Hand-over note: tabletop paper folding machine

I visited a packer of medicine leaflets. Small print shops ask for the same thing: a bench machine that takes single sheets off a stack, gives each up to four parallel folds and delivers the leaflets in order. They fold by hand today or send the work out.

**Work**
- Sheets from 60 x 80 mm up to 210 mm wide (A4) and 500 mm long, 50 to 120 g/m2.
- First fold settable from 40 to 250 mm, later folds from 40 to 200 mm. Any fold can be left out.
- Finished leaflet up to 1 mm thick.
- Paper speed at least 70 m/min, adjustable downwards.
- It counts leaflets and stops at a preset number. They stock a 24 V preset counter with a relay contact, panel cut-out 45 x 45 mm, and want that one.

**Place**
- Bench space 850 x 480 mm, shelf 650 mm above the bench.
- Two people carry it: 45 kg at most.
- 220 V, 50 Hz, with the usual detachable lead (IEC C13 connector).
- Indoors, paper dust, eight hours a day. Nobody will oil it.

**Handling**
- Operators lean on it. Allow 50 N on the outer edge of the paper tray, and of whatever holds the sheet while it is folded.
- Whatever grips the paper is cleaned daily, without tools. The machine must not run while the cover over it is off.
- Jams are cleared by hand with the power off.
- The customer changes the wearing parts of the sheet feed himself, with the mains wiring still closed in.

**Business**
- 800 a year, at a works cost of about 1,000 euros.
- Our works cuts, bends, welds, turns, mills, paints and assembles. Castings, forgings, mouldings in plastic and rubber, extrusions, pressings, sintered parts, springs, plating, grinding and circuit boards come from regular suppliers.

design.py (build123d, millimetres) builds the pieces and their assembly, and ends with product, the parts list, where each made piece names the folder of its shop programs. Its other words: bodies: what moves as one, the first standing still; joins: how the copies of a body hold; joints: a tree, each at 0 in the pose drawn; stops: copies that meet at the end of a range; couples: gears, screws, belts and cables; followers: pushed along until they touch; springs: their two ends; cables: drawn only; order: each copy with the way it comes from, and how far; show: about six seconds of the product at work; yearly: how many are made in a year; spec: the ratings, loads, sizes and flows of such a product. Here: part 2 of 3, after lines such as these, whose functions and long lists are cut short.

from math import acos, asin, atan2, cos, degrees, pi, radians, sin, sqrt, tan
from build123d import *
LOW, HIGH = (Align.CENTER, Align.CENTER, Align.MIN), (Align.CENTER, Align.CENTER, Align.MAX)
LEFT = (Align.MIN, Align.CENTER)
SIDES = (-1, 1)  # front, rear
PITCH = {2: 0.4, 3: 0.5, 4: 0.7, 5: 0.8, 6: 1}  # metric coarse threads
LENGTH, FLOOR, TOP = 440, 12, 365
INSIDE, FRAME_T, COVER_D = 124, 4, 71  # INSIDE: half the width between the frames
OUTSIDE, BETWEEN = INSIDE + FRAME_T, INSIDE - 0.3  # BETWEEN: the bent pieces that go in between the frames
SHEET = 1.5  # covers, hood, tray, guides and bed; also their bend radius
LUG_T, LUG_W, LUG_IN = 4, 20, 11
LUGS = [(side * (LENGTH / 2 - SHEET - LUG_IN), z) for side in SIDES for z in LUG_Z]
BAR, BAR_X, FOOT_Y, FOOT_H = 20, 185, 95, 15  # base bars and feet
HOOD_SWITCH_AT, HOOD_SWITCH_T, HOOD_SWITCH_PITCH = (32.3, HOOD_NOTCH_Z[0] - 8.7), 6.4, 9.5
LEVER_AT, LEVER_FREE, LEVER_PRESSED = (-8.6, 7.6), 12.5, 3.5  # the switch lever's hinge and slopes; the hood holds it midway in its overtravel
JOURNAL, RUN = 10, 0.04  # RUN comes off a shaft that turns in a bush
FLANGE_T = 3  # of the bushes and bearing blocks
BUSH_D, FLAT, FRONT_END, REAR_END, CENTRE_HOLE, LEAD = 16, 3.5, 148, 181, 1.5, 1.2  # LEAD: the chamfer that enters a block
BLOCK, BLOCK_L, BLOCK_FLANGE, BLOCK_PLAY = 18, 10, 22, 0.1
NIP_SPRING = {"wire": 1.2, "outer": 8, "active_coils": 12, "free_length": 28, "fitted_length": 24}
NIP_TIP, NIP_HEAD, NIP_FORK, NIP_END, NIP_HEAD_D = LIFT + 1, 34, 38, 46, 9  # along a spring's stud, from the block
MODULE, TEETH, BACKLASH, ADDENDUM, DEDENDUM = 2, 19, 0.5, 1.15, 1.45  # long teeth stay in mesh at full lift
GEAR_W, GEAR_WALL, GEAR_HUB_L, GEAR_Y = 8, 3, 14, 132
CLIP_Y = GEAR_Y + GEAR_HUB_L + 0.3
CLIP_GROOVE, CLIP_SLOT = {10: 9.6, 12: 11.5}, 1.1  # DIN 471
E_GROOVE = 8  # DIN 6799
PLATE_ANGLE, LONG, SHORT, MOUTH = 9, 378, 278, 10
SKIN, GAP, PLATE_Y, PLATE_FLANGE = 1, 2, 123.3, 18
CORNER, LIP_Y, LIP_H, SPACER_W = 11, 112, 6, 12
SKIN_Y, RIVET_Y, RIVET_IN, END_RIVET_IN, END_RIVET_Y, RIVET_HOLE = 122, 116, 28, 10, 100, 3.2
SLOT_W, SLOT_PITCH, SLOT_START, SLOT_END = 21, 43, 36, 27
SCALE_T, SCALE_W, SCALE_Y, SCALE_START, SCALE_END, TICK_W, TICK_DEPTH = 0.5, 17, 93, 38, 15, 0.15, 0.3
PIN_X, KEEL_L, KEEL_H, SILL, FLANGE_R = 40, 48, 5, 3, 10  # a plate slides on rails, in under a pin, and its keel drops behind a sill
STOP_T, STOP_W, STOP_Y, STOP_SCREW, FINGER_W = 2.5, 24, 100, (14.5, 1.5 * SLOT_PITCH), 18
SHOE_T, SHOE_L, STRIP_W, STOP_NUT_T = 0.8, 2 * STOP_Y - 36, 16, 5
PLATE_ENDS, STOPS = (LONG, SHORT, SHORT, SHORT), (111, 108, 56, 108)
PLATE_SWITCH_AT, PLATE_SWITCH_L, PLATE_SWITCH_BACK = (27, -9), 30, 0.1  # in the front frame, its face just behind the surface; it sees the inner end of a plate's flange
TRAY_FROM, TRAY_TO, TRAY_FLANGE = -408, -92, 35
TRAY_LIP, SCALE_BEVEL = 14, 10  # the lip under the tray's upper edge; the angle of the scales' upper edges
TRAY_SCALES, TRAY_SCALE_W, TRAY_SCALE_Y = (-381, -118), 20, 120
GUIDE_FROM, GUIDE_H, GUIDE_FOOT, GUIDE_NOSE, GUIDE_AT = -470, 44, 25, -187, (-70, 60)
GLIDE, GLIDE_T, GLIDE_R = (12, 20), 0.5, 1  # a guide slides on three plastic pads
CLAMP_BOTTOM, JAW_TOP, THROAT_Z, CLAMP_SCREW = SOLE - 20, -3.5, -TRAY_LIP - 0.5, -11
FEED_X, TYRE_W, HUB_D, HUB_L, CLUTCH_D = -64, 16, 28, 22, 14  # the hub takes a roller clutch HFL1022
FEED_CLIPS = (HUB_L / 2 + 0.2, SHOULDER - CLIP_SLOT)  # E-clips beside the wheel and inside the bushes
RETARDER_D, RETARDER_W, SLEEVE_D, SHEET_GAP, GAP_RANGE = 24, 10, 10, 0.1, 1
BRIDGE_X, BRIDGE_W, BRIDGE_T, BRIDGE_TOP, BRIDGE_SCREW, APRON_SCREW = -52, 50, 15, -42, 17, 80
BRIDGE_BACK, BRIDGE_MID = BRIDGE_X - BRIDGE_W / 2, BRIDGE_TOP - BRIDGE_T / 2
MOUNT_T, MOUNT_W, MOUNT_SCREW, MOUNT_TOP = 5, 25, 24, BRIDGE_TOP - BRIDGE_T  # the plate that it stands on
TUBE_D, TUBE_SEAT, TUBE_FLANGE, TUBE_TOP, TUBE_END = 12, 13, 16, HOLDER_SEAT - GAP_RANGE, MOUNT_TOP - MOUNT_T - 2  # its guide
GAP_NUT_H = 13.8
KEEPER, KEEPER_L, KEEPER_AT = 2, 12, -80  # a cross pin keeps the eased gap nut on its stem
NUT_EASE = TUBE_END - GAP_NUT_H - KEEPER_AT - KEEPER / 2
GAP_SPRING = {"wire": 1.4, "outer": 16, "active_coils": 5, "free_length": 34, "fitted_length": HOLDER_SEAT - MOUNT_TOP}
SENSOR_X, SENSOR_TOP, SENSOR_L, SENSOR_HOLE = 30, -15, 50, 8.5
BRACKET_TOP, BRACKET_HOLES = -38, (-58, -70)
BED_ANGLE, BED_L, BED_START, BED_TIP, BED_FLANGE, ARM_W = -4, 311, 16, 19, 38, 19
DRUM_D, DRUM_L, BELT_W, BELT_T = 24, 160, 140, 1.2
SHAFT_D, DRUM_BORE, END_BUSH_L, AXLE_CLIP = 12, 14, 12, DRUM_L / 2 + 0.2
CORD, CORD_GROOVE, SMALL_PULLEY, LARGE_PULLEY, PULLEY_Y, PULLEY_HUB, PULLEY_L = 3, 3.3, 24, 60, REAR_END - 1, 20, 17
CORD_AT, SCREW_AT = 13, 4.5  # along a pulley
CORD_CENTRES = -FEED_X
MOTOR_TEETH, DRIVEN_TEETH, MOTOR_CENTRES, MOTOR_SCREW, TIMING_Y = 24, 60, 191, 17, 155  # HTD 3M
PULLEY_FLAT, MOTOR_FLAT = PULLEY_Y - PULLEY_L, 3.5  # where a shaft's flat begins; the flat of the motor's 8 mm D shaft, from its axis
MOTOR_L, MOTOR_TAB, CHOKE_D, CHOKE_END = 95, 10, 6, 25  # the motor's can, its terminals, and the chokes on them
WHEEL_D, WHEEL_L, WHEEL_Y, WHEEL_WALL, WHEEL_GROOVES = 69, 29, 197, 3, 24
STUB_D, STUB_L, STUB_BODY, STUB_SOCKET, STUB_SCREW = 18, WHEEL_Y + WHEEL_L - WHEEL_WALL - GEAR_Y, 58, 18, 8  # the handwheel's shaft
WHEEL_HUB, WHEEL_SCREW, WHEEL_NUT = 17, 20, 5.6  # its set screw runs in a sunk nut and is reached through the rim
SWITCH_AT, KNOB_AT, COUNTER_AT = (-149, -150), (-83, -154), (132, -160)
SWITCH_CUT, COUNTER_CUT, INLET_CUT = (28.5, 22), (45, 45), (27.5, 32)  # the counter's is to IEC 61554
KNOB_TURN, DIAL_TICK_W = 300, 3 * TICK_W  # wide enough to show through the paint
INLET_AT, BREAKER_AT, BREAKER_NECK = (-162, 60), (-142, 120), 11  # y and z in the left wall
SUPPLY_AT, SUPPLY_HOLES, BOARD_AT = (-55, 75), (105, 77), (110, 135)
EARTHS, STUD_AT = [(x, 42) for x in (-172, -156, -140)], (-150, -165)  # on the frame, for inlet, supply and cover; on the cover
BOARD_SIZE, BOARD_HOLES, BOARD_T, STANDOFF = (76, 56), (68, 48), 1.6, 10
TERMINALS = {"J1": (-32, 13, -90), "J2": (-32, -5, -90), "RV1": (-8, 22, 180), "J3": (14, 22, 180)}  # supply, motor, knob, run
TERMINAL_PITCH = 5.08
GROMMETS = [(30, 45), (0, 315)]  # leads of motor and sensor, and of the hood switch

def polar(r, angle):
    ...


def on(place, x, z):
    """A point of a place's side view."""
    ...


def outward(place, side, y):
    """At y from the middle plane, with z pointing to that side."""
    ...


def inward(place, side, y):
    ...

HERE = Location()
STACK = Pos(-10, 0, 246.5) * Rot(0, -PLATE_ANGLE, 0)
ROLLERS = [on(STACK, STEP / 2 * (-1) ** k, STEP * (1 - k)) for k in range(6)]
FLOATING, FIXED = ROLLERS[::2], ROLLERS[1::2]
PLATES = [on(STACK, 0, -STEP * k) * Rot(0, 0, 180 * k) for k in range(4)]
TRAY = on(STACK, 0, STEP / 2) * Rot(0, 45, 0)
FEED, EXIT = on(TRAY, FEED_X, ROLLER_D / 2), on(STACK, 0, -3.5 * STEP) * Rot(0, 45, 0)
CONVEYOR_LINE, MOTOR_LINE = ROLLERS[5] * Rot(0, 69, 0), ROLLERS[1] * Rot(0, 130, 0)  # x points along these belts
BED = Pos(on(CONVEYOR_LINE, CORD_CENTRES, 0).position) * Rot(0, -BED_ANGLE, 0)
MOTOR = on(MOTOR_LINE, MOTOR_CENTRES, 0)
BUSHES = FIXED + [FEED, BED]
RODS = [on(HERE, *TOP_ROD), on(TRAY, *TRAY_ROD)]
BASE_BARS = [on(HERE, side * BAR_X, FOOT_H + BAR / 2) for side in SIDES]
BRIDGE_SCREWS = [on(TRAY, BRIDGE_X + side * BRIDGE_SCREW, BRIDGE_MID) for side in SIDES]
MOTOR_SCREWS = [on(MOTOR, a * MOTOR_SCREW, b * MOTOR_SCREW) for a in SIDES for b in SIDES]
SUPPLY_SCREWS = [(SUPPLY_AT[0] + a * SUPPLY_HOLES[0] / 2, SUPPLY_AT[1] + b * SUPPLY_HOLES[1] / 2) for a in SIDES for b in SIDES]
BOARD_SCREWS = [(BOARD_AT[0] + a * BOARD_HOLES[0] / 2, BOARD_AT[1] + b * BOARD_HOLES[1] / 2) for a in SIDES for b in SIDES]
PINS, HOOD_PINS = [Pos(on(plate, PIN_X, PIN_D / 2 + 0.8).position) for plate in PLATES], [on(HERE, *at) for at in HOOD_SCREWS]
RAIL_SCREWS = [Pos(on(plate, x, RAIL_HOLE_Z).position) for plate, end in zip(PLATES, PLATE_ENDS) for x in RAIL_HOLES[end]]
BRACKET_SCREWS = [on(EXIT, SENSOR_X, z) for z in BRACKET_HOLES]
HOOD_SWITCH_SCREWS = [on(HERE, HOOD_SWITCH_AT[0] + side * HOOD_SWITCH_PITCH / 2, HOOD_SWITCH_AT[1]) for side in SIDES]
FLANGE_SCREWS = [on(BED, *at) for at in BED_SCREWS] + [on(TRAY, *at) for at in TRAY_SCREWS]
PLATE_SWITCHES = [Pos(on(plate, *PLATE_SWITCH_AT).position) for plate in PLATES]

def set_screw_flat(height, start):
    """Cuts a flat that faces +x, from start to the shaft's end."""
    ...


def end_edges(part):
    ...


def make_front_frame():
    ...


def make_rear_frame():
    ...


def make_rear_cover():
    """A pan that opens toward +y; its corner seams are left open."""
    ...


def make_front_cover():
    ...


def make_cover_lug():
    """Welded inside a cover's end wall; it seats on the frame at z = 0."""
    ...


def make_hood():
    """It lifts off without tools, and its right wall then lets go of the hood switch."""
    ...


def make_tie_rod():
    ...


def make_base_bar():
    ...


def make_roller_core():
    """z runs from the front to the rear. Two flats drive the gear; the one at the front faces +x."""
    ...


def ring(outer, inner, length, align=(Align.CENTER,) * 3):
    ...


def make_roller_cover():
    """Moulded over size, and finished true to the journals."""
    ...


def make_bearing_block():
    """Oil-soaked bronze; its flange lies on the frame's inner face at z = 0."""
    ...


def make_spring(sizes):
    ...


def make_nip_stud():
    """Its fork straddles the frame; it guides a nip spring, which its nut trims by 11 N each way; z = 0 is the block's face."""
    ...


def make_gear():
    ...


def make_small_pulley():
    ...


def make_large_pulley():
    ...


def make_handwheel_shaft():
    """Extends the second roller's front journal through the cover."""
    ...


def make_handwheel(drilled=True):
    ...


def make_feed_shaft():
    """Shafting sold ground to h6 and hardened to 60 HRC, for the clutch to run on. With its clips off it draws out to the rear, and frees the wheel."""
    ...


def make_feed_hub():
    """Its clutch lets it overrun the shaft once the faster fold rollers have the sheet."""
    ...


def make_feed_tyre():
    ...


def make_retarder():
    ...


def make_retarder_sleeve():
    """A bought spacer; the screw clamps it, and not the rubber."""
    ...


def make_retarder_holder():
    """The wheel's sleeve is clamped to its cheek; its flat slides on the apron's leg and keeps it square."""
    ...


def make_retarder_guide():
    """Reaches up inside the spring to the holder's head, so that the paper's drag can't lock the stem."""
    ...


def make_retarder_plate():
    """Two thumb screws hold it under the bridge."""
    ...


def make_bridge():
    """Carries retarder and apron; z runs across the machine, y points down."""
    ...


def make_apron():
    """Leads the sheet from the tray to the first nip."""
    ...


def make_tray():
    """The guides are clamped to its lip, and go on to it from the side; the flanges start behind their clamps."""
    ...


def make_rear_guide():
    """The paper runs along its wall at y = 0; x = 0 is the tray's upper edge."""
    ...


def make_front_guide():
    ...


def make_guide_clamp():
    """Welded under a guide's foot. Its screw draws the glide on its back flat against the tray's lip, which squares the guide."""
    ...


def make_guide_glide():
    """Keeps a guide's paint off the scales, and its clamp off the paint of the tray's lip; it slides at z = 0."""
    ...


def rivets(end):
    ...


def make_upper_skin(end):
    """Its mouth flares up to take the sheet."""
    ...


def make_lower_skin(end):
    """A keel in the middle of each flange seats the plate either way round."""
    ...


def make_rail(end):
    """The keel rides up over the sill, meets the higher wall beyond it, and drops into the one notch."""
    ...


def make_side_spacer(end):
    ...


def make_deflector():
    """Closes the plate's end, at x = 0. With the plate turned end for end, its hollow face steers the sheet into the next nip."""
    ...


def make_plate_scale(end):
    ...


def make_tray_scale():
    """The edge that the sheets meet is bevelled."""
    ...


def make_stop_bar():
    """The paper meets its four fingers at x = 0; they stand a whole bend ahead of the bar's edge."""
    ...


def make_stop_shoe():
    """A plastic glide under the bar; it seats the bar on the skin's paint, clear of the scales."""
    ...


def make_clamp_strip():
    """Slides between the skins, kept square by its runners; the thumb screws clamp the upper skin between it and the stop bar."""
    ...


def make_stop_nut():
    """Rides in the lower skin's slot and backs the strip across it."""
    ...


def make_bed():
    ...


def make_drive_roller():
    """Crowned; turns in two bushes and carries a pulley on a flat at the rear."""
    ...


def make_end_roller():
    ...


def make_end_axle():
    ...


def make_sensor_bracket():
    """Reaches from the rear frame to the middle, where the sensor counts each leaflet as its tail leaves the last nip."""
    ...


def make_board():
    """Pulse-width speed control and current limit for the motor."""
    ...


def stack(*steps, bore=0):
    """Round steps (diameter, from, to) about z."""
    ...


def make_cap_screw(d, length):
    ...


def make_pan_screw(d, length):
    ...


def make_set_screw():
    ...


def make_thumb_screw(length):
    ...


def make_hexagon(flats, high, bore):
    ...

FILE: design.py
def make_standoff():
    with BuildPart() as standoff:
        add(make_hexagon(5.5, STANDOFF, 0))
        Cylinder(1.5, 6, align=HIGH)
        with Locations((0, 0, STANDOFF)):
            Hole(1.5, 6)
    return standoff.part

def make_rivet():
    grip = 2 * SKIN + GAP
    with BuildPart() as rivet:
        with BuildSketch(Plane.XZ):
            with BuildLine():
                Polyline((3.15, 0.45), (3.15, 0), (1.5, 0), (1.5, -grip))
                Spline((1.5, -grip), (2.15, -grip - 1.2), (1.62, -grip - 3), tangents=((1, 0), (-0.2, -1)))
                Polyline((1.62, -grip - 3), (1, -grip - 3), (1, 1.3))
                ThreePointArc((1, 1.3), (2.02, 1.06), (3.15, 0.45))
            make_face()
        revolve(axis=Axis.Z)
    return rivet.part


def make_circlip(d):
    inner = CLIP_GROOVE[d]
    with BuildPart() as clip:
        add(ring(inner + 3.6, inner, 1, LOW))
        Box(d, 2.4, 2, align=(Align.MIN, Align.CENTER, Align.CENTER), mode=Mode.SUBTRACT)
    return clip.part


def make_e_clip():
    with BuildPart() as clip:
        add(ring(16, E_GROOVE, 1, LOW))
        Box(10, E_GROOVE - 1.5, 2, align=(*LEFT, Align.CENTER), mode=Mode.SUBTRACT)
    return clip.part


def make_lock_nut():
    with BuildPart() as nut:
        add(make_hexagon(8, 4.7, 0))
        Cylinder(3.7, 6.2, align=LOW)
        Hole(2.5)
    return nut.part


def make_grommet():
    """A split snap bush."""
    with BuildPart() as grommet:
        add(stack((15, 0, 1.5), (11.9, -FRAME_T - 0.1, 0), (12.8, -FRAME_T - 1.5, -FRAME_T - 0.1), bore=9.5))
        Box(10, 3, 20, align=(*LEFT, Align.CENTER), mode=Mode.SUBTRACT)
    return grommet.part


def make_foot():
    with BuildPart() as foot:
        Cone(12.5, 15, FOOT_H, align=HIGH)
        with Locations(Location((0, 0, -FOOT_H), (180, 0, 0))):
            CounterBoreHole(2.65, 5.5, FOOT_H - 4.2)
    return foot.part


def belt_line(d1, d2, centres):
    """The loop round two pulleys, the first at the origin, the second on x."""
    a = degrees(acos((d1 - d2) / 2 / centres))
    p, q = Vector(polar(d1 / 2, a)), Vector(polar(d2 / 2, a)) + (centres, 0)
    with BuildLine() as loop:
        Line(p, q)
        ThreePointArc(q, (centres + d2 / 2, 0), (q.X, -q.Y))
        Line((q.X, -q.Y), (p.X, -p.Y))
        ThreePointArc((p.X, -p.Y), (-d1 / 2, 0), p)
    return loop.wire()


def make_flat_belt(d1, d2, centres, t, width):
    with BuildPart() as belt:
        extrude(Face(belt_line(d1 + 2 * t, d2 + 2 * t, centres), [belt_line(d1, d2, centres)]), amount=width / 2, both=True)
    return belt.part


def make_round_belt():
    path = belt_line(SMALL_PULLEY, LARGE_PULLEY, CORD_CENTRES)
    with BuildPart() as belt:
        with BuildSketch(Plane(origin=path @ 0, z_dir=path % 0)):
            Circle(CORD / 2)
        sweep(path=path)
    return belt.part


def over_teeth(teeth):
    return teeth * 3 / pi - 0.76


def make_timing_pulley(teeth, hub, bore):
    """Teeth not drawn."""
    d = over_teeth(teeth)
    with BuildPart() as pulley:
        add(stack((hub, 0, 7.5), (d + 4, 7.5, 8.7), (d, 8.7, 19), (d + 4, 19, 20.2), bore=bore))
        with Locations(Location((0, 0, 3.75), (0, 90, 0))):
            Cylinder(2, hub, align=LOW, mode=Mode.SUBTRACT)
    return pulley.part


def make_motor():
    with BuildPart() as motor:
        add(stack((60, -MOTOR_L, 0), (22, 0, 2)))
        Hole(4.05, 10)
        with GridLocations(2 * MOTOR_SCREW, 2 * MOTOR_SCREW, 2, 2):
            Hole(2, 8)
        with Locations((0, 0, -MOTOR_L)), GridLocations(0, 2 * MOTOR_TAB, 1, 2):  # terminals
            Box(0.8, 6.3, 6, align=HIGH)
    return motor.part


def make_motor_shaft():
    with BuildPart() as shaft:
        add(stack((8, -9.9, 30)))
        set_screw_flat(MOTOR_FLAT, 15)
    return shaft.part


def make_brush_choke():
    """In line between a motor's terminal, at the origin, and its lead."""
    with BuildPart() as choke:
        with Locations(Location((0, 0, CHOKE_D / 2), (0, 90, 0))):
            add(stack((0.8, 0.4, CHOKE_END), (CHOKE_D, 3, CHOKE_END - 4)))
    return choke.part


def make_brush_capacitor():
    """One leg goes to a motor's terminal, at the origin, and the other is bent down to the can."""
    with BuildPart() as capacitor:
        with Locations((-10, 2.5, 0)):
            Cylinder(3.5, 2.5, align=LOW)
        with Locations(Location((0, 0, 1.25), (0, -90, 0))):
            add(stack((0.6, 0.4, 10)))
            with Locations((0, 5, 0)):
                add(stack((0.6, 4, 10)))
        with Locations((-4, 5, 0)):
            Cylinder(0.4, 1.7, align=LOW)
    return capacitor.part


def make_supply():
    with BuildPart() as supply:
        with Locations((-8.5, 0, 0)):
            Box(112, 97, 30, align=LOW)
        Box(129, 97, 17, align=LOW)
        with Locations((56, -12.5, 17)), GridLocations(0, 9.5, 1, 7):  # L, N, earth, -, -, +, +
            Cylinder(3.3, 2.5, align=LOW)
        with GridLocations(*SUPPLY_HOLES, 2, 2):
            Hole(1.5, 2.6)  # a screw may enter 2
    return supply.part


def snap_wedges(cut, width):
    """Adds the two catches of a unit that snaps into a panel."""
    with Locations(Rot(0, 0, 0), Rot(0, 0, 180)), Locations(Location((cut / 2 - 0.2, 0, -SHEET - 0.05), (0, 0, 0))):
        add(Solid.extrude(Face(Wire.make_polygon([(0, -width / 2, 0), (0.8, -width / 2, 0), (0, -width / 2, -7)])), (0, width, 0)))


def make_inlet():
    """IEC 60320 C14, with a fuse drawer."""
    with BuildPart() as inlet:
        Box(31, 36, 3, align=LOW)
        Box(INLET_CUT[0] - 0.3, INLET_CUT[1] - 0.3, 24, align=HIGH)
        with BuildSketch(Plane.XY.offset(3)):
            Polygon((-12.3, -3.3), (12.3, -3.3), (12.3, 8.3), (7.3, 13.3), (-7.3, 13.3), (-12.3, 8.3), align=None)
        extrude(amount=-16.5, mode=Mode.SUBTRACT)
        with Locations((-7, 3, -15), (7, 3, -15), (0, 7, -15)):  # pins and their tabs
            Box(2, 4, 34)
        snap_wedges(INLET_CUT[0], 8)
    return inlet.part


def make_switch():
    with BuildPart() as switch:
        Box(31, 25, 2.2, align=LOW)
        chamfer(switch.faces().sort_by(Axis.Z)[-1].edges(), 0.5)
        Box(SWITCH_CUT[0] - 0.3, SWITCH_CUT[1] - 0.3, 17, align=HIGH)
        Box(24.4, 19.3, 11, mode=Mode.SUBTRACT)
        with Locations(Location((0, 0, 1.1), (90, 0, 0))):
            Cylinder(0.65, 21, mode=Mode.SUBTRACT)
        with Locations((5, 0, -17)), GridLocations(10, 11, 2, 2):
            Box(0.8, 6.3, 9, align=HIGH)
        snap_wedges(SWITCH_CUT[0], 10)
    return switch.part


def make_rocker():
    with BuildPart() as rocker:
        with BuildSketch(Plane.XZ):
            Circle(12)
            Polygon((0, 2), (12, 5.6), (12, -1.5), (-12, -4), (-12, 2), align=None, mode=Mode.INTERSECT)
        extrude(amount=9.5, both=True)
        Cylinder(0.6, 20.9, rotation=(90, 0, 0))
    return rocker.part


def make_hood_switch():
    with BuildPart() as case:
        with Locations((0, 2.2, 0)):
            Box(19.8, 10.2, HOOD_SWITCH_T, align=LOW)
        with GridLocations(HOOD_SWITCH_PITCH, 0, 2, 1):
            Hole(2.35 / 2)
        with Locations((*LEVER_AT, HOOD_SWITCH_T / 2)):
            Cylinder(0.65, 3.8, mode=Mode.SUBTRACT)
        with Locations(*[(x, -6.1, HOOD_SWITCH_T / 2) for x in (-8, 0.8, 8)]):  # common, make, break
            Box(0.5, 6.4, 3.2)
    return case.part


def make_switch_lever():
    with BuildPart() as lever:
        Cylinder(0.6, 3.6)
        Box(16, 0.3, 3.6, align=(*LEFT, Align.CENTER))
    return lever.part


def make_breaker():
    """It opens the motor's lead in a jam, and stays open until its button is pushed."""
    with BuildPart() as breaker:
        Box(14.5, 29, 32, align=HIGH)
        add(stack((BREAKER_NECK, 0, 9), (6.5, 9, 13)))
        with Locations((0, 0, -32)), GridLocations(0, 18, 1, 2):
            Box(6.3, 0.8, 9, align=HIGH)
    return breaker.part


def make_potentiometer():
    with BuildPart() as body:
        add(stack((16.5, -8.5, 0), (7, 0, 7)))
        Hole(3.05, 7)
        with Locations((7.8, 0, 0)):
            Box(0.9, 2.4, 2.8)
        with Locations((0, -11, -3.5)), GridLocations(5, 0, 3, 1):
            Box(2.2, 13, 0.5)
    return body.part


def knob_shaft():
    with BuildPart() as shaft:
        add(stack((6, -6.9, 20)))
        with Locations((0, 4.5, 15)):
            Box(6, 6, 10, mode=Mode.SUBTRACT)
    return shaft.part


def make_knob():
    with BuildPart() as knob:
        with BuildSketch(Plane.XZ):
            Polygon((7, 2), (13, 2), (13, 4), (10, 7), (8.8, 22), (7.8, 23.5), (0, 23.5), (0, 7.5), (7, 7.5), align=None)
        revolve(axis=Axis.Z)
        with PolarLocations(10.2, 20), Locations(Location((0, 0, 7), (0, -4.5, 0))):
            Cylinder(0.8, 17, align=LOW, mode=Mode.SUBTRACT)
        with Locations((0, 12, 7)):  # pointer
            Box(1, 5, 6, mode=Mode.SUBTRACT)
        add(knob_shaft(), mode=Mode.SUBTRACT)
    return knob.part

def make_counter():
    with BuildPart() as counter:
        Box(48, 48, 8, align=LOW)
        Box(COUNTER_CUT[0] - 0.4, COUNTER_CUT[1] - 0.4, 75, align=HIGH)
        with Locations((0, -11, 8)):  # four preset wheels, each with two keys
            Box(31, 17, 1.5, align=LOW)
            with GridLocations(6, 0, 4, 1):
                with Locations((0, 0, 1.5)):
                    Box(3.2, 4, 2, mode=Mode.SUBTRACT)
                with GridLocations(0, 11, 1, 2):
                    Box(3, 3, 3.5, align=LOW)
        with Locations((7, 1, 8)):  # reset key
            Box(8, 4, 1.5, align=LOW)
        with Locations((0, 0, -75)), GridLocations(30, 9, 2, 4):  # terminals
            Cylinder(2.5, 3, align=HIGH)
    return counter.part


def make_counter_display():
    with BuildPart() as display:
        with Locations((0, 10.5, 8)):
            Box(29, 12, 0.5, align=LOW)
    return display.part


def make_counter_lid():
    with BuildPart() as lid:
        Box(51, 51, 14, align=LOW)
        fillet(lid.edges().filter_by(Axis.Z), 2)
        chamfer(lid.faces().sort_by(Axis.Z)[-1].edges(), 0.8)
        Box(48, 48, 12.5, align=LOW, mode=Mode.SUBTRACT)
    return lid.part


def make_counter_clip():
    with BuildPart() as clip:
        with BuildSketch(Plane.XY.offset(-SHEET)):
            Rectangle(49, 49)
            Rectangle(COUNTER_CUT[0] - 0.4, COUNTER_CUT[1] - 0.4, mode=Mode.SUBTRACT)
        extrude(amount=-12)
    return clip.part


def make_clinch_stud():
    with BuildPart() as stud:
        Cylinder(2, 10, align=LOW)
        chamfer(end_edges(stud)[1], 0.45)
    return stud.part


def make_ring_terminal():
    with BuildPart() as terminal:
        Cylinder(4, 0.8, align=LOW)
        Box(8, 3, 0.8, align=(*LEFT, Align.MIN))
        with Locations(Location((7, 0, 2.2), (0, 90, 0))):
            Cylinder(2.15, 10, align=LOW)
        Hole(2.15)
    return terminal.part


# ---- Places

TURNS = [90 + PLATE_ANGLE]  # each roller's flat is turned so that its gear's teeth mesh with the last one's
TURNS.insert(0, 90 - TURNS[0] - 180 / TEETH)
for slant in (45, 135, 45, 135):
    TURNS.append(2 * slant + 180 - TURNS[-1] - 180 / TEETH)
SHAFTS = [roller * Rot(0, turn, 0) for roller, turn in zip(ROLLERS, TURNS)]
SMALL_PULLEYS = [inward(SHAFTS[k], 1, PULLEY_Y) for k in (0, 5)]
FEED_SHAFT = FEED * Rot(0, -90, 0)
LARGE_PULLEYS = [inward(shaft, 1, PULLEY_Y) for shaft in (FEED_SHAFT, BED)]
DRIVEN_PULLEY, MOTOR_PULLEY = inward(SHAFTS[1], 1, TIMING_Y + 13.85), outward(MOTOR, 1, TIMING_Y - 13.85)
BRUSHES = [inward(MOTOR, 1, INSIDE - MOTOR_L) * Rot(0, 0, turn) * Pos(0, MOTOR_TAB, 0) for turn in (0, 180)]  # the motor's terminals

STUB, WHEEL, FEED_HUB = outward(SHAFTS[1], -1, GEAR_Y), outward(SHAFTS[1], -1, WHEEL_Y), outward(FEED_SHAFT, 1, 0)
NIP_SEATS = [at * Pos(BLOCK / 2, side * (INSIDE + FRAME_T / 2), 0) * Rot(0, 90, 0) for side in SIDES for at in FLOATING]
# Each set screw's hub, its place along the hub and the flat that it bears on
SET_SCREWS = [(hub, SCREW_AT, FLAT) for hub in SMALL_PULLEYS + LARGE_PULLEYS]
SET_SCREWS += [(DRIVEN_PULLEY, 3.75, FLAT), (MOTOR_PULLEY, 3.75, MOTOR_FLAT), (STUB, STUB_SCREW, FLAT), (WHEEL, WHEEL_SCREW, FLAT)]
END_ROLLER, HOLDER = on(BED, BED_L, 0), on(TRAY, FEED_X, 0)
RETARDER = on(HOLDER, 0, -SHEET_GAP - RETARDER_D / 2)
GUIDES = [TRAY * Pos(TRAY_FROM, y, 0) for y in GUIDE_AT]
CLAMPS = [guide * Pos(0, -side * GUIDE_FOOT / 2, 0) for guide, side in zip(GUIDES, SIDES)]
GLIDES = [Pos(x - TRAY_FROM, 0, SCALE_T) for x in TRAY_SCALES] + [Pos(0, 0, GLIDE[0] / 2 - TRAY_LIP) * Rot(0, -90, 0)]  # from a guide's clamp
STOP_BARS = [on(plate, x, 0) for plate, x in zip(PLATES, STOPS)]
STOP_SCREWS = [bar * Pos(STOP_SCREW[0], side * STOP_SCREW[1], 0) for bar in STOP_BARS for side in SIDES]
SWITCH, COUNTER, POT = Pos(*SWITCH_AT, TOP), Pos(*COUNTER_AT, TOP), Pos(*KNOB_AT, TOP - SHEET)
INLET, BREAKER = Pos(-LENGTH / 2, *INLET_AT) * Rot(90, -90, 0), Pos(SHEET - LENGTH / 2, *BREAKER_AT) * Rot(90, -90, 0)
HOOD_SWITCH = outward(on(HERE, *HOOD_SWITCH_AT), -1, INSIDE - HOOD_SWITCH_T)
LEVER = HOOD_SWITCH * Pos(*LEVER_AT, HOOD_SWITCH_T / 2) * Rot(0, 0, LEVER_PRESSED)
SUPPLY = outward(on(HERE, *SUPPLY_AT), -1, OUTSIDE) * Rot(0, 0, 180)
BOARD = outward(on(HERE, *BOARD_AT), -1, OUTSIDE + STANDOFF)
EARTH_SEATS = [outward(on(HERE, *at), -1, OUTSIDE) * Rot(0, 0, 90) for at in EARTHS] + [Pos(*STUD_AT, FLOOR + SHEET)]
FLIP = Rot(180, 0, 0)

if __name__ == "__main__":
    tie_rod, base_bar, lug, core, cover, gear = make_tie_rod(), make_base_bar(), make_cover_lug(), make_roller_core(), make_roller_cover(), make_gear()
    block, nip_spring, small_pulley, large_pulley = make_bearing_block(), make_spring(NIP_SPRING), make_small_pulley(), make_large_pulley()
    short_upper, short_lower, deflector = make_upper_skin(SHORT), make_lower_skin(SHORT), make_deflector()
    long_rail, short_rail, nip_stud, nip_nut = make_rail(LONG), make_rail(SHORT), make_nip_stud(), make_lock_nut()
    long_spacer, short_spacer, clamp = make_side_spacer(LONG), make_side_spacer(SHORT), make_guide_clamp()
    long_scale, short_scale, tray_scale = make_plate_scale(LONG), make_plate_scale(SHORT), make_tray_scale()
    stop_bar, stop_shoe, clamp_strip, stop_nut = make_stop_bar(), make_stop_shoe(), make_clamp_strip(), make_stop_nut()
    round_belt, foot, rivet = make_round_belt(), make_foot(), make_rivet()
    m5x12, m4x10, m4x8, m4x6, m2x10 = (make_cap_screw(*size) for size in ((5, 12), (4, 10), (4, 8), (4, 6), (2, 10)))
    pan4, pan3, set_screw, standoff = make_pan_screw(4, 8), make_pan_screw(3, 6), make_set_screw(), make_standoff()
    guide_screw, stop_screw = make_thumb_screw(8), make_thumb_screw(12)
    terminal, lock_washer, earth_screw = make_ring_terminal(), ring(7.6, 4.1, 0.9, LOW), make_pan_screw(4, 6)
    bush, end_bush = stack((22, 0, FLANGE_T), (BUSH_D, -5, 0), bore=JOURNAL), ring(BUSH_D, SHAFT_D, END_BUSH_L, HIGH)
    e_clip, grommet, nut4 = make_e_clip(), make_grommet(), make_hexagon(7, 3.2, 4)
    plate_switch = stack((8, 0, PLATE_SWITCH_L))
    washer4, washer5, thin_nut = ring(9, 4.3, 0.8, LOW), ring(15, 5.3, 1, LOW), make_hexagon(13, 4, 8)
    gear_clip, axle_clip = make_circlip(JOURNAL), make_circlip(SHAFT_D)
    glide, choke, capacitor = make_guide_glide(), make_brush_choke(), make_brush_capacitor()
    assembly = Compound(children=[
        Pos(0, OUTSIDE, 0) * make_rear_frame(),  # Rear frame
        Pos(0, -INSIDE, 0) * make_front_frame(),  # Front frame
        Pos(0, -INSIDE, 0) * make_front_cover(),  # Front cover
        Pos(0, INSIDE, 0) * Rot(0, 0, 180) * make_rear_cover(),  # Rear cover
        *[inward(on(HERE, x, z) * Rot(0, 180 * (x < 0), 0), side, OUTSIDE) * lug for side in SIDES for x, z in LUGS],  # Cover lug
        *[inward(on(HERE, *at), side, INSIDE) * pan4 for side in SIDES for at in LUGS],  # Cover screw
        HERE * make_hood(),  # Hood
        *[inward(at, side, INSIDE) * m4x6 for side in SIDES for at in HOOD_PINS],  # Hood screw
        HOOD_SWITCH * make_hood_switch(),  # Hood switch
        LEVER * make_switch_lever(),  # Switch lever
        *[inward(at, -1, INSIDE - HOOD_SWITCH_T) * m2x10 for at in HOOD_SWITCH_SCREWS],  # Switch screw
        *[outward(at, -1, INSIDE + PLATE_SWITCH_BACK) * plate_switch for at in PLATE_SWITCHES],  # Plate switch
        *[outward(at, -1, OUTSIDE) * thin_nut for at in PLATE_SWITCHES],  # Switch nut
        *[outward(at, 1, 0) * tie_rod for at in RODS],  # Tie rod
        *[outward(at, 1, 0) * base_bar for at in BASE_BARS],  # Base bar
        *[outward(at, side, OUTSIDE) * m5x12 for side in SIDES for at in RODS + BASE_BARS + BRIDGE_SCREWS],  # Frame screw
        *[Pos(a * BAR_X, b * FOOT_Y, FOOT_H) * foot for a in SIDES for b in SIDES],  # Foot
        *[Pos(a * BAR_X, b * FOOT_Y, FOOT_H - 4.2) * FLIP * m5x12 for a in SIDES for b in SIDES],  # Foot screw
        *[inward(at, side, INSIDE) * m4x6 for side in SIDES for at in PINS],  # Seat screw
        *[Pos(0, side * (INSIDE - FRAME_T / 2), 0) * PLATES[0] * long_rail for side in SIDES],  # Long rail
        *[Pos(0, side * (INSIDE - FRAME_T / 2), 0) * at * short_rail for side in SIDES for at in PLATES[1:]],  # Short rail
        *[inward(at, side, INSIDE - FRAME_T) * m4x8 for side in SIDES for at in RAIL_SCREWS],  # Rail screw
        *[inward(at, side, INSIDE) * bush for side in SIDES for at in BUSHES],  # Bush
        *[inward(at, side, INSIDE - BLOCK_PLAY) * block for side in SIDES for at in FLOATING],  # Bearing block
        *[at * nip_spring for at in NIP_SEATS],  # Nip spring
        *[at * nip_stud for at in NIP_SEATS],  # Nip stud
        *[on(at, 0, NIP_SPRING["fitted_length"]) * Rot(0, 0, 90) * nip_nut for at in NIP_SEATS],  # Nip nut
        *[outward(at, 1, 0) * core for at in SHAFTS],  # Roller core
        *[outward(at, 1, 0) * cover for at in SHAFTS],  # Roller cover
        *[outward(at, 1, GEAR_Y) * gear for at in SHAFTS[::2]],  # Nylon gear
        *[outward(at, 1, GEAR_Y) * gear for at in SHAFTS[1::2]],  # Acetal gear
        *[outward(at, 1, CLIP_Y) * gear_clip for at in SHAFTS],  # Gear circlip
        *[at * small_pulley for at in SMALL_PULLEYS],  # Small pulley
        *[at * large_pulley for at in LARGE_PULLEYS],  # Large pulley
        *[outward(at, 1, PULLEY_Y - CORD_AT) * round_belt for at in (ROLLERS[0] * Rot(0, 225, 0), CONVEYOR_LINE)],  # Round belt
        DRIVEN_PULLEY * make_timing_pulley(DRIVEN_TEETH, 33, JOURNAL),  # Driven pulley
        MOTOR_PULLEY * make_timing_pulley(MOTOR_TEETH, 16, 8),  # Motor pulley
        outward(MOTOR_LINE, 1, TIMING_Y) * make_flat_belt(over_teeth(DRIVEN_TEETH), over_teeth(MOTOR_TEETH), MOTOR_CENTRES, 1.2, 9),  # Timing belt
        *[hub * Pos(r + 6, 0, z) * Rot(0, 90, 0) * set_screw for hub, z, r in SET_SCREWS],  # Set screw
        outward(MOTOR, 1, INSIDE) * make_motor(),  # Motor
        outward(MOTOR, 1, INSIDE) * make_motor_shaft(),  # Motor shaft
        *[at * choke for at in BRUSHES],  # Brush choke
        *[at * capacitor for at in BRUSHES],  # Brush capacitor
        *[outward(at, 1, OUTSIDE) * m4x10 for at in MOTOR_SCREWS],  # Motor screw
        STUB * make_handwheel_shaft(),  # Handwheel shaft
        WHEEL * make_handwheel(),  # Handwheel
        on(WHEEL, WHEEL_NUT, WHEEL_SCREW) * Rot(0, 90, 0) * nut4,  # Wheel nut
        FEED_HUB * make_feed_shaft(),  # Feed shaft
        *[outward(FEED * Rot(0, 90, 0), side, y + 0.05) * e_clip for side in SIDES for y in FEED_CLIPS],  # Feed clip
        FEED_HUB * ring(CLUTCH_D, JOURNAL, HUB_L),  # Feed clutch
        FEED_HUB * make_feed_hub(),  # Feed hub
        FEED_HUB * make_feed_tyre(),  # Feed tyre
        outward(on(TRAY, BRIDGE_X, BRIDGE_MID), 1, 0) * make_bridge(),  # Bridge
        TRAY * make_apron(),  # Apron
        *[TRAY * Pos(BRIDGE_BACK - SHEET, side * APRON_SCREW, BRIDGE_MID) * Rot(0, -90, 0) * pan4 for side in SIDES],  # Apron screw
        HOLDER * make_retarder_holder(),  # Retarder holder
        inward(RETARDER, 1, RETARDER_W / 2) * make_retarder(),  # Retarder
        inward(RETARDER, 1, RETARDER_W / 2) * make_retarder_sleeve(),  # Retarder sleeve
        outward(RETARDER, -1, RETARDER_W / 2) * washer5,  # Retarder washer
        outward(RETARDER, -1, RETARDER_W / 2 + 1) * make_cap_screw(5, 20),  # Retarder screw
        on(HOLDER, 0, MOUNT_TOP) * make_retarder_plate(),  # Retarder plate
        HOLDER * make_retarder_guide(),  # Retarder guide
        *[HOLDER * Pos(0, side * MOUNT_SCREW, MOUNT_TOP - MOUNT_T) * FLIP * stop_screw for side in SIDES],  # Plate screw
        on(HOLDER, 0, MOUNT_TOP) * make_spring(GAP_SPRING),  # Gap spring
        on(HOLDER, 0, TUBE_END) * FLIP * stack((12, 0, 7.8), (24, 7.8, GAP_NUT_H), bore=6),  # Gap nut
        outward(on(HOLDER, 0, KEEPER_AT), 1, 0) * ring(KEEPER, 1.2, KEEPER_L),  # Keeper pin
        on(EXIT, SENSOR_X, 0) * make_sensor_bracket(),  # Sensor bracket
        *[inward(at, 1, INSIDE - LUG_T) * m4x8 for at in BRACKET_SCREWS],  # Bracket screw
        on(EXIT, SENSOR_X, 0) * stack((8, SENSOR_TOP - SENSOR_L, SENSOR_TOP)),  # Sensor
        *[on(EXIT, SENSOR_X, z) * thin_nut for z in (BRACKET_TOP, BRACKET_TOP - LUG_T - 4)],  # Sensor nut

        TRAY * make_tray(),  # Tray
        *[TRAY * Pos(x, -TRAY_SCALE_Y, 0) * Rot(0, 0, 90) * tray_scale for x in TRAY_SCALES],  # Tray scale
        GUIDES[0] * make_front_guide(),  # Front guide
        GUIDES[1] * make_rear_guide(),  # Rear guide
        *[at * clamp for at in CLAMPS],  # Guide clamp
        *[at * seat * glide for at in CLAMPS for seat in GLIDES],  # Guide glide
        *[on(at, SHEET + 8, CLAMP_SCREW) * Rot(0, 90, 0) * guide_screw for at in CLAMPS],  # Guide screw
        PLATES[0] * make_upper_skin(LONG),  # Long upper skin
        PLATES[0] * make_lower_skin(LONG),  # Long lower skin
        *[at * short_upper for at in PLATES[1:]],  # Short upper skin
        *[at * short_lower for at in PLATES[1:]],  # Short lower skin
        *[PLATES[0] * Pos(0, side * RIVET_Y, -SKIN - GAP) * long_spacer for side in SIDES],  # Long spacer
        *[at * Pos(0, side * RIVET_Y, -SKIN - GAP) * short_spacer for at in PLATES[1:] for side in SIDES],  # Short spacer
        *[on(at, end, 0) * deflector for at, end in zip(PLATES, PLATE_ENDS)],  # Deflector
        *[at * Pos(x, y, 0) * rivet for at, end in zip(PLATES, PLATE_ENDS) for x, y in rivets(end)],  # Rivet
        *[PLATES[0] * Pos(SCALE_START, side * SCALE_Y, 0) * long_scale for side in SIDES],  # Long scale
        *[at * Pos(SCALE_START, side * SCALE_Y, 0) * short_scale for at in PLATES[1:] for side in SIDES],  # Short scale
        *[at * stop_bar for at in STOP_BARS],  # Stop bar
        *[on(at, STOP_SCREW[0], 0) * stop_shoe for at in STOP_BARS],  # Stop shoe
        *[on(at, STOP_SCREW[0], -SKIN) * clamp_strip for at in STOP_BARS],  # Clamp strip
        *[on(at, 0, -SKIN - SHEET) * stop_nut for at in STOP_SCREWS],  # Stop nut
        *[on(at, 0, SHOE_T + STOP_T) * washer4 for at in STOP_SCREWS],  # Stop washer
        *[on(at, 0, SHOE_T + STOP_T + 0.8) * stop_screw for at in STOP_SCREWS],  # Stop screw
        BED * make_bed(),  # Bed
        *[inward(at, side, BETWEEN - SHEET) * m4x6 for at in FLANGE_SCREWS for side in SIDES],  # Flange screw

        outward(BED, 1, 0) * make_drive_roller(),  # Drive roller
        outward(END_ROLLER, 1, 0) * make_end_roller(),  # End roller
        outward(END_ROLLER, 1, 0) * make_end_axle(),  # End axle
        *[outward(END_ROLLER, side, DRUM_L / 2) * end_bush for side in SIDES],  # End bush
        *[outward(END_ROLLER, side, AXLE_CLIP + 0.05) * axle_clip for side in SIDES],  # Axle circlip
        *[outward(END_ROLLER, side, BETWEEN) * washer5 for side in SIDES],  # Axle washer
        *[outward(END_ROLLER, side, BETWEEN + 1) * m5x12 for side in SIDES],  # Axle screw
        outward(BED, 1, 0) * make_flat_belt(DRUM_D, DRUM_D, BED_L, BELT_T, BELT_W),  # Conveyor belt
        SWITCH * make_switch(),  # Switch
        on(SWITCH, 0, 1.1) * make_rocker(),  # Rocker
        POT * make_potentiometer(),  # Potentiometer
        POT * Rot(0, 0, -KNOB_TURN / 2) * knob_shaft(),  # Potentiometer shaft
        on(POT, 0, SHEET) * make_hexagon(10, 2, 7),  # Potentiometer nut
        POT * Rot(0, 0, -KNOB_TURN / 2) * make_knob(),  # Knob
        COUNTER * make_counter(),  # Counter
        COUNTER * make_counter_display(),  # Counter display
        COUNTER * make_counter_lid(),  # Counter lid
        COUNTER * make_counter_clip(),  # Counter clip
        INLET * make_inlet(),  # Inlet
        BREAKER * make_breaker(),  # Breaker
        on(BREAKER, 0, SHEET) * make_hexagon(14, 2.5, BREAKER_NECK),  # Breaker nut
        SUPPLY * make_supply(),  # Supply
        *[inward(on(HERE, *at), -1, INSIDE) * pan3 for at in SUPPLY_SCREWS],  # Supply screw
        BOARD * make_board(),  # Speed board
        *[outward(on(HERE, *at), -1, OUTSIDE) * standoff for at in BOARD_SCREWS],  # Standoff
        *[outward(on(HERE, *at), -1, OUTSIDE + STANDOFF + BOARD_T) * pan3 for at in BOARD_SCREWS],  # Board screw
        *[at * terminal for at in EARTH_SEATS],  # Earth terminal
        *[on(at, 0, 0.8) * lock_washer for at in EARTH_SEATS],  # Earth washer
        *[on(at, 0, 1.7) * earth_screw for at in EARTH_SEATS[:3]],  # Earth screw
        on(EARTH_SEATS[3], 0, -SHEET) * make_clinch_stud(),  # Earth stud
        on(EARTH_SEATS[3], 0, 1.7) * nut4,  # Earth nut
        *[outward(on(HERE, *at), -1, OUTSIDE) * grommet for at in GROMMETS],  # Grommet
    ])


# ---- Product


def copies(name, first, last):
    return [f"{name}-{k}" for k in range(first, last + 1)]


def point(place, x=0, y=0, z=0):
    return list((place * Pos(x, y, z)).position)


def way(place, x=0, y=0, z=0):
    return list((place * Pos(x, y, z)).position - place.position)


def made(material, finish, *names):
    return {name: {"folder": name.lower().replace(" ", "_"), "material": material, "finish": finish} for name in names}


def bought(what, *names, **more):
    return {name: {"bought": what, **more} for name in names}


def thread(male, d, a, b, pitch=None):
    return {"male": male, "d": d, "pitch": pitch or PITCH[d], "from": a, "to": b}


def put(names, origin=None, travel=40, **more):
    step = {"put": [names] if isinstance(names, str) else names, **more}
    return {**step, "from": origin, "travel": travel} if origin else step


def group(name, *steps):
    return {"group": name, "steps": list(steps)}


def hinge(name, place, base="frame", axis=(0, 1, 0), **more):
    return {"name": name, "type": "hinge", "on": base, "moves": name, "at": point(place), "axis": list(axis), **more}


def slide(name, place, axis, span, **more):
    return {"name": name, "type": "slide", "on": "frame", "moves": name, "at": point(place), "axis": axis, "range": span, **more}


def wire(colour, *points, d=2):
    runs = [Vector(*b) - Vector(*a) for a, b in zip([points[0], *points], [*points[1:], points[-1]])]
    return {"d": d, "finish": f"{colour} plastic", "through": [["frame", list(p), list(run.normalized())] for p, run in zip(points, runs)]}


CREAM, UP, DOWN, FRONT, REAR = "#e3e1d4 paint", [0, 0, 1], [0, 0, -1], [0, -1, 0], [0, 1, 0]
UPPER_SKINS, LOWER_SKINS = (["Long " + skin + "-1"] + copies("Short " + skin, 1, 3) for skin in ("upper skin", "lower skin"))
SPACERS, SCALES = (copies("Long " + strip, 1, 2) + copies("Short " + strip, 1, 6) for strip in ("spacer", "scale"))
RAILS = [[f"Long rail-{k + 1}", *copies("Short rail", 3 * k + 1, 3 * k + 3)] for k in (0, 1)]
GUIDE_NAMES, GUIDE_GLIDES = ["Front guide-1", "Rear guide-1"], [copies("Guide glide", 3 * k + 1, 3 * k + 3) for k in (0, 1)]
GEARS = [f"{kind} gear-{k}" for k in (1, 2, 3) for kind in ("Nylon", "Acetal")]
NUT_RANGE = [360 * travel / PITCH[6] for travel in (-NUT_EASE, GAP_RANGE)]
ON_ROLLER = [["Small pulley-1", "Set screw-1"], ["Driven pulley-1", "Set screw-5", "Handwheel shaft-1", "Handwheel-1", "Wheel nut-1", "Set screw-7", "Set screw-8"],
             [], [], [], ["Small pulley-2", "Set screw-2"]]
STOP_RANGES = [[SLOT_START - x, end - SLOT_END - STOP_SCREW[0] - STRIP_W / 2 - x] for x, end in zip(STOPS, PLATE_ENDS)]
GUIDE_ROOM = GUIDE_AT[1] - GUIDE_AT[0] - 2 * GUIDE_FOOT
GUIDE_RANGES = [[SHEET - INSIDE - GUIDE_AT[0], GUIDE_ROOM], [-GUIDE_ROOM, INSIDE - SHEET - GUIDE_AT[1]]]


def pad(ref, k):
    """A wire's way out of a screw terminal's mouth, or up from a solder pad."""
    x, y, turn = TERMINALS[ref]
    run = [(-4.6, 3), (-16, 5), (-20, 24)] if ref.startswith("J") else [(0, 0), (0, 24)]
    return [point(BOARD * Pos(x, y, BOARD_T) * Rot(0, 0, turn), k * TERMINAL_PITCH, out, up) for out, up in run]


def tab(place, x, y, z):
    """A tab behind a panel unit, and a point beyond it."""
    return [point(place, x, y, z), point(place, x, y, z - 14)]


def supply_screw(k):
    return [point(SUPPLY, 56, 9.5 * k - 41, z) for z in (19.5, 36 + 2 * k)]


def counter_screw(side, k):
    return tab(COUNTER, 15 * side, 9 * k - 13.5, -78)


def lead(colour, start, end, *between, d=2):
    return wire(colour, *start, *between, *end[::-1], d=d)


def through(k, dx=0):
    """Into the front cover through a grommet."""
    return [(GROMMETS[k][0] + dx, y, GROMMETS[k][1]) for y in (-108, -INSIDE, -OUTSIDE - 4, -146)]


EARTH_EYES = [[point(at, x, 0, z) for x, z in ((17, 2.2), (27, 8))] for at in EARTH_SEATS]
SENSOR_LEAD = tab(EXIT, SENSOR_X, 0, SENSOR_TOP - SENSOR_L) + [(-10, -40, 55)]
MOTOR_LEADS = [[point(at, CHOKE_END, 0, CHOKE_D / 2 + z) for z in (0, 17)] for at in BRUSHES]  # soldered to the chokes, and sleeved
HOOD_SWITCH_TABS = [[point(HOOD_SWITCH, x, y, z) for y, z in ((-9.3, HOOD_SWITCH_T / 2), (-15, -4))] for x in (-8, 0.8)]
# The plate switches' leads: those of the run loop, and those to 0 V
LOOP_TAILS, ZERO_TAILS = [[[point(outward(at, -1, INSIDE + PLATE_SWITCH_BACK), 0, y, PLATE_SWITCH_L + z) for z in (0, out)] for at in PLATE_SWITCHES]
                          for y, out in ((1.5, 9), (-1.5, 6))]
CABLES = [
    *[lead(colour, tab(INLET, 7 * side, 3, -32), tab(SWITCH, 0, 5.5 * side, -26), (-170, -160 + 7 * side, 130)) for colour, side in (("brown", -1), ("blue", 1))],
    *[lead(colour, tab(SWITCH, 10, 5.5 * side, -26), supply_screw(k), (-130, -166 + 4 * side, 170)) for k, colour, side in ((0, "brown", -1), (1, "blue", 1))],
    lead("green", tab(INLET, 0, 7, -32), EARTH_EYES[0]), lead("green", supply_screw(2), EARTH_EYES[1], (-140, -164, 92)),
    lead("green", EARTH_EYES[2], EARTH_EYES[3], (-130, -150, 76), (-126, -184, 50), (-112, -180, 24)),
    *[lead(colour, supply_screw(5 - 2 * k), pad("J1", k), (-10, -174, 100 - 6 * k)) for k, colour in enumerate(("red", "black"))],
    *[lead(colour, supply_screw(6 - 2 * k), counter_screw(-1, k), (20, -180 + 4 * k, 180)) for k, colour in enumerate(("red", "black"))],
    # The run loop passes the counter's relay, the hood switch and the plate switches, each of which feeds the next; the motor's red lead passes the breaker, well clear of the turning journals
    lead("white", counter_screw(1, 0), pad("J3", 0), (135, -166, 210)),
    lead("white", HOOD_SWITCH_TABS[0], counter_screw(1, 1), *through(1, -1.5), (70, -150, 262), d=1.4),
    lead("white", HOOD_SWITCH_TABS[1], LOOP_TAILS[0], *through(1, 1.5), (30, -160, 280), d=1.4),
    *[lead("white", a, b, d=1.4) for a, b in zip(LOOP_TAILS, LOOP_TAILS[1:])],
    lead("white", LOOP_TAILS[3], pad("J3", 1), (70, -150, 190), d=1.4),
    *[lead("blue", a, b, d=1.4) for a, b in zip(ZERO_TAILS, [*ZERO_TAILS[1:], pad("J1", 1)])],
    lead("red", pad("J2", 0), tab(BREAKER, 0, 9, -41), (-40, -165, 156)),
    lead("red", MOTOR_LEADS[0], tab(BREAKER, 0, -9, -41), *through(0, -2.5), (24, -168, 100), (-40, -168, 136), (-130, -142, 136)),
    lead("black", MOTOR_LEADS[1], pad("J2", 1), *through(0, 2.5)),
    *[lead("yellow", tab(POT, 5 * k - 5, -17, -3.7), pad("RV1", k), (40, -172, 280 - 5 * k), d=1.4) for k in range(3)],
    *[lead(colour, SENSOR_LEAD, counter_screw(-1, k), *through(0, dx), (40, -184, 120), (70, -184, 250), d=1.4)
      for colour, k, dx in (("brown", 0, -1), ("blue", 1, 0), ("black", 2, 1))],
]


def nip_spring_steps(k, inner):
    """Stud, nut and spring go into their window as one, and the fork is pushed on to the frame."""
    tip = way(STACK, -1)
    return [group(f"nip {k}", put(f"Nip stud-{k}"), put(f"Nip nut-{k}", tip), put(f"Nip spring-{k}", tip)),
            put(f"@nip {k}", path=[way(STACK, NIP_FORK - NIP_END - 0.5), [0, 20 * inner[1], 0]])]


def frame_side(name, k, inner):
    """A frame with all that is fitted to it from inside; k is 0 at the front."""
    return [put(name), put(copies("Bush", 5 * k + 1, 5 * k + 5), inner), put(copies("Seat screw", 4 * k + 1, 4 * k + 4) + copies("Hood screw", 2 * k + 1, 2 * k + 2), inner),
            *[step for n in (1, 2, 3) for step in nip_spring_steps(3 * k + n, inner)], put(copies("Bearing block", 3 * k + 1, 3 * k + 3), inner),
            put(RAILS[k], inner), put(copies("Rail screw", 8 * k + 1, 8 * k + 8), inner)]


def fold_plate(k):
    """Rivets plate k together, then slides it in with its outer end raised, and lowers it."""
    plate, pair = PLATES[k], (2 * k + 1, 2 * k + 2)
    heel = MOUTH + CORNER + FLANGE_R
    up, tilt = way(plate, z=1), degrees(asin((SILL + 0.3) / ((MOUTH + PLATE_ENDS[k] + KEEL_L) / 2 - heel)))
    return [group(f"plate {k}", put(LOWER_SKINS[k]), put(SPACERS[2 * k:2 * k + 2] + [f"Deflector-{k + 1}"], up), put(f"Clamp strip-{k + 1}", up),
                  put(UPPER_SKINS[k], up), put(copies("Rivet", 9 * k + 1, 9 * k + 9), up), put(SCALES[2 * k:2 * k + 2], up),
                  put(f"Stop shoe-{k + 1}", up), put(f"Stop bar-{k + 1}", up), put(copies("Stop washer", *pair), up),
                  put(copies("Stop screw", *pair), up), put(copies("Stop nut", *pair), way(plate, z=-1))),
            put(f"@plate {k}", way(plate, cos(radians(tilt)), 0, sin(radians(tilt))), 260,
                turn={"at": point(plate, heel, 0, -PLATE_FLANGE), "axis": way(plate, y=-1), "angle": tilt})]


def side_guide(k):
    at = CLAMPS[k]
    return [group(f"guide {k}", put(GUIDE_NAMES[k]), put(f"Guide clamp-{k + 1}", way(at, z=-1)),
                  put(GUIDE_GLIDES[k][:2], way(at, z=-1)), put(GUIDE_GLIDES[k][2], path=[way(at, 1), way(at, y=30)])),
            put(f"@guide {k}", (FRONT, REAR)[k], 100), put(f"Guide screw-{k + 1}", way(at, 1), 14)]


def flange_screws(numbers, y, place, x):
    """They are led in under the bed or the tray."""
    return put([f"Flange screw-{k}" for k in numbers], path=[[0, 12 * y, 0], way(place, z=-12), way(place, 380 * x)])


def cover_screws(first, inner):
    """They go in from between the frames, near the case's open ends."""
    return [put(copies("Cover screw", first + side + 1, first + side + 2), path=[[0, 12 * inner[1], 0], [40 * side, 0, 0]]) for side in SIDES]


def set_screw_step(k):
    return put(f"Set screw-{k}", way(SET_SCREWS[k - 1][0], 1), 14)


product = {
    "name": "Paper folding machine",
    "yearly": 800,
    "pieces": {
        **made("mild steel S235", "zinc steel", "Front frame", "Rear frame", "Base bar", "Stop nut", "Long rail", "Short rail", "Retarder plate", "Sensor bracket"),
        **made("mild steel S235", CREAM, "Cover lug", "Guide clamp"),
        **made("steel DC01", CREAM, "Front cover", "Rear cover", "Hood", "Tray", "Front guide", "Rear guide", "Bed",
               "Long upper skin", "Long lower skin", "Short upper skin", "Short lower skin"),
        **made("steel DC01", "zinc steel", "Long spacer", "Short spacer", "Clamp strip", "Apron"),
        **made("mild steel S235", "#d8431a paint", "Stop bar"),
        **made("aluminium 5052-H32", "#dde2ee anodised aluminium", "Long scale", "Short scale", "Tray scale"),
        **made("free-cutting steel 11SMnPb30", "zinc steel", "Tie rod"),
        **made("free-cutting steel 11SMnPb30", "blackened steel", "Handwheel shaft", "Retarder holder", "Nip stud"),
        **made("steel C45", "blackened steel", "Roller core", "Drive roller"),
        **made("hardened shaft steel", "steel", "Feed shaft"),
        **made("brass C360", "brass", "Retarder guide"),
        **made("aluminium 6063-T6", "anodised aluminium", "Deflector"),
        **made("stainless steel 303", "stainless steel", "End axle"),
        **made("aluminium 6061-T6", "aluminium", "Small pulley", "Large pulley", "Feed hub", "End roller", "Bridge"),
        **made("rubber NBR", "black rubber", "Roller cover"),
        **made("rubber NR", "#b5452a rubber", "Feed tyre", "Retarder"),
        **made("sintered bronze", "bronze", "Bearing block"),
        **made("spring steel", "blackened steel", "Nip spring", "Gap spring"),
        **made("PA6", "black plastic", "Nylon gear"),
        **made("acetal (POM)", "white plastic", "Acetal gear"),
        **made("ABS", "#ee5a1c plastic", "Handwheel"),
        **made("PET", "white plastic", "Guide glide", "Stop shoe"),
        **made("FR4", "green", "Speed board"),
        **bought("ISO4762 M5x12", "Frame screw", "Foot screw", "Axle screw", finish="zinc steel"),
        **bought("ISO4762 M5x20", "Retarder screw"),
        **bought("ISO4762 M4x6", "Seat screw", "Hood screw", "Flange screw", finish="zinc steel"),
        **bought("ISO4762 M4x8", "Rail screw", "Bracket screw", finish="zinc steel"),
        **bought("ISO4762 M2x10", "Switch screw"),
        **bought("ISO4762 M4x10", "Motor screw"),
        **bought("ISO7045 M4x8", "Cover screw", "Apron screw"),
        **bought("ISO7045 M4x6", "Earth screw"),
        **bought("ISO7045 M3x6", "Supply screw", "Board screw"),
        **bought("ISO4026 M4x6", "Set screw"),  # these and the seat, hood, rail, motor and retarder screws go in with thread-locker
        **bought("ISO7040 M5", "Nip nut"),
        **bought("DIN6799 8", "Feed clip"),
        **bought("ISO4032 M4", "Earth nut", "Wheel nut"),
        **bought("spring lock washer M4, DIN 127 B, 4.1 x 7.6 x 0.9", "Earth washer", material="zinc steel", finish="zinc steel"),
        **bought("STUD M4x10", "Earth stud"),

        **bought("plain spacer tube for M5, 10 x 5.3 x 10, aluminium", "Retarder sleeve", material="aluminium", finish="aluminium"),
        **bought("ISO7089 M4", "Stop washer"),
        **bought("ISO4035 M8x1", "Sensor nut", "Switch nut"),
        **bought("DIN466 M6", "Gap nut"),
        **bought("large or penny washer ISO7093 M5, 15 x 1, zinc steel", "Axle washer", "Retarder washer", material="steel", finish="zinc steel"),
        **{name: {"bought": f"knurled thumb screw M4 x {length}, with collar, head 16 x 9.5", "material": "stainless steel 303", "finish": "stainless steel",
                  "threads": [thread(True, 4, [0, 0, 0], [0, 0, -length])]} for name, length in (("Guide screw", 8), ("Stop screw", 12), ("Plate screw", 12))},
        **bought("blind rivet 3 x 8, dome, aluminium, grip 3.5 to 5", "Rivet", material="aluminium", finish="aluminium", set=True),
        **bought("one-way roller clutch with bearings HFL1022, 10 x 14 x 22, 5.3 N m", "Feed clutch", material="bearing steel 100Cr6", finish="steel"),
        **bought("slotted spring pin ISO 8752 2 x 12, heavy duty, 2.82 kN", "Keeper pin", material="spring steel", finish="blackened steel", flexible=True),
        **bought("shaft circlip DIN 471 10 x 1, groove 9.6 x 1.1", "Gear circlip", material="spring steel", finish="blackened steel", flexible=True),
        **bought("shaft circlip DIN 471 12 x 1, groove 11.5 x 1.1", "Axle circlip", material="spring steel", finish="zinc steel", flexible=True),
        **bought("flanged sintered bush 10 x 16 x 8, flange 22 x 3", "Bush", material="sintered bronze SINT-A50, oil-soaked", finish="bronze"),
        **bought("plain bush, sintered bronze, 12 x 16 x 12", "End bush", material="sintered bronze SINT-A50, oil-soaked", finish="bronze"),
        **bought("rubber foot 30 x 15, screw hole M5, 21 kg", "Foot", material="rubber", finish="black rubber"),
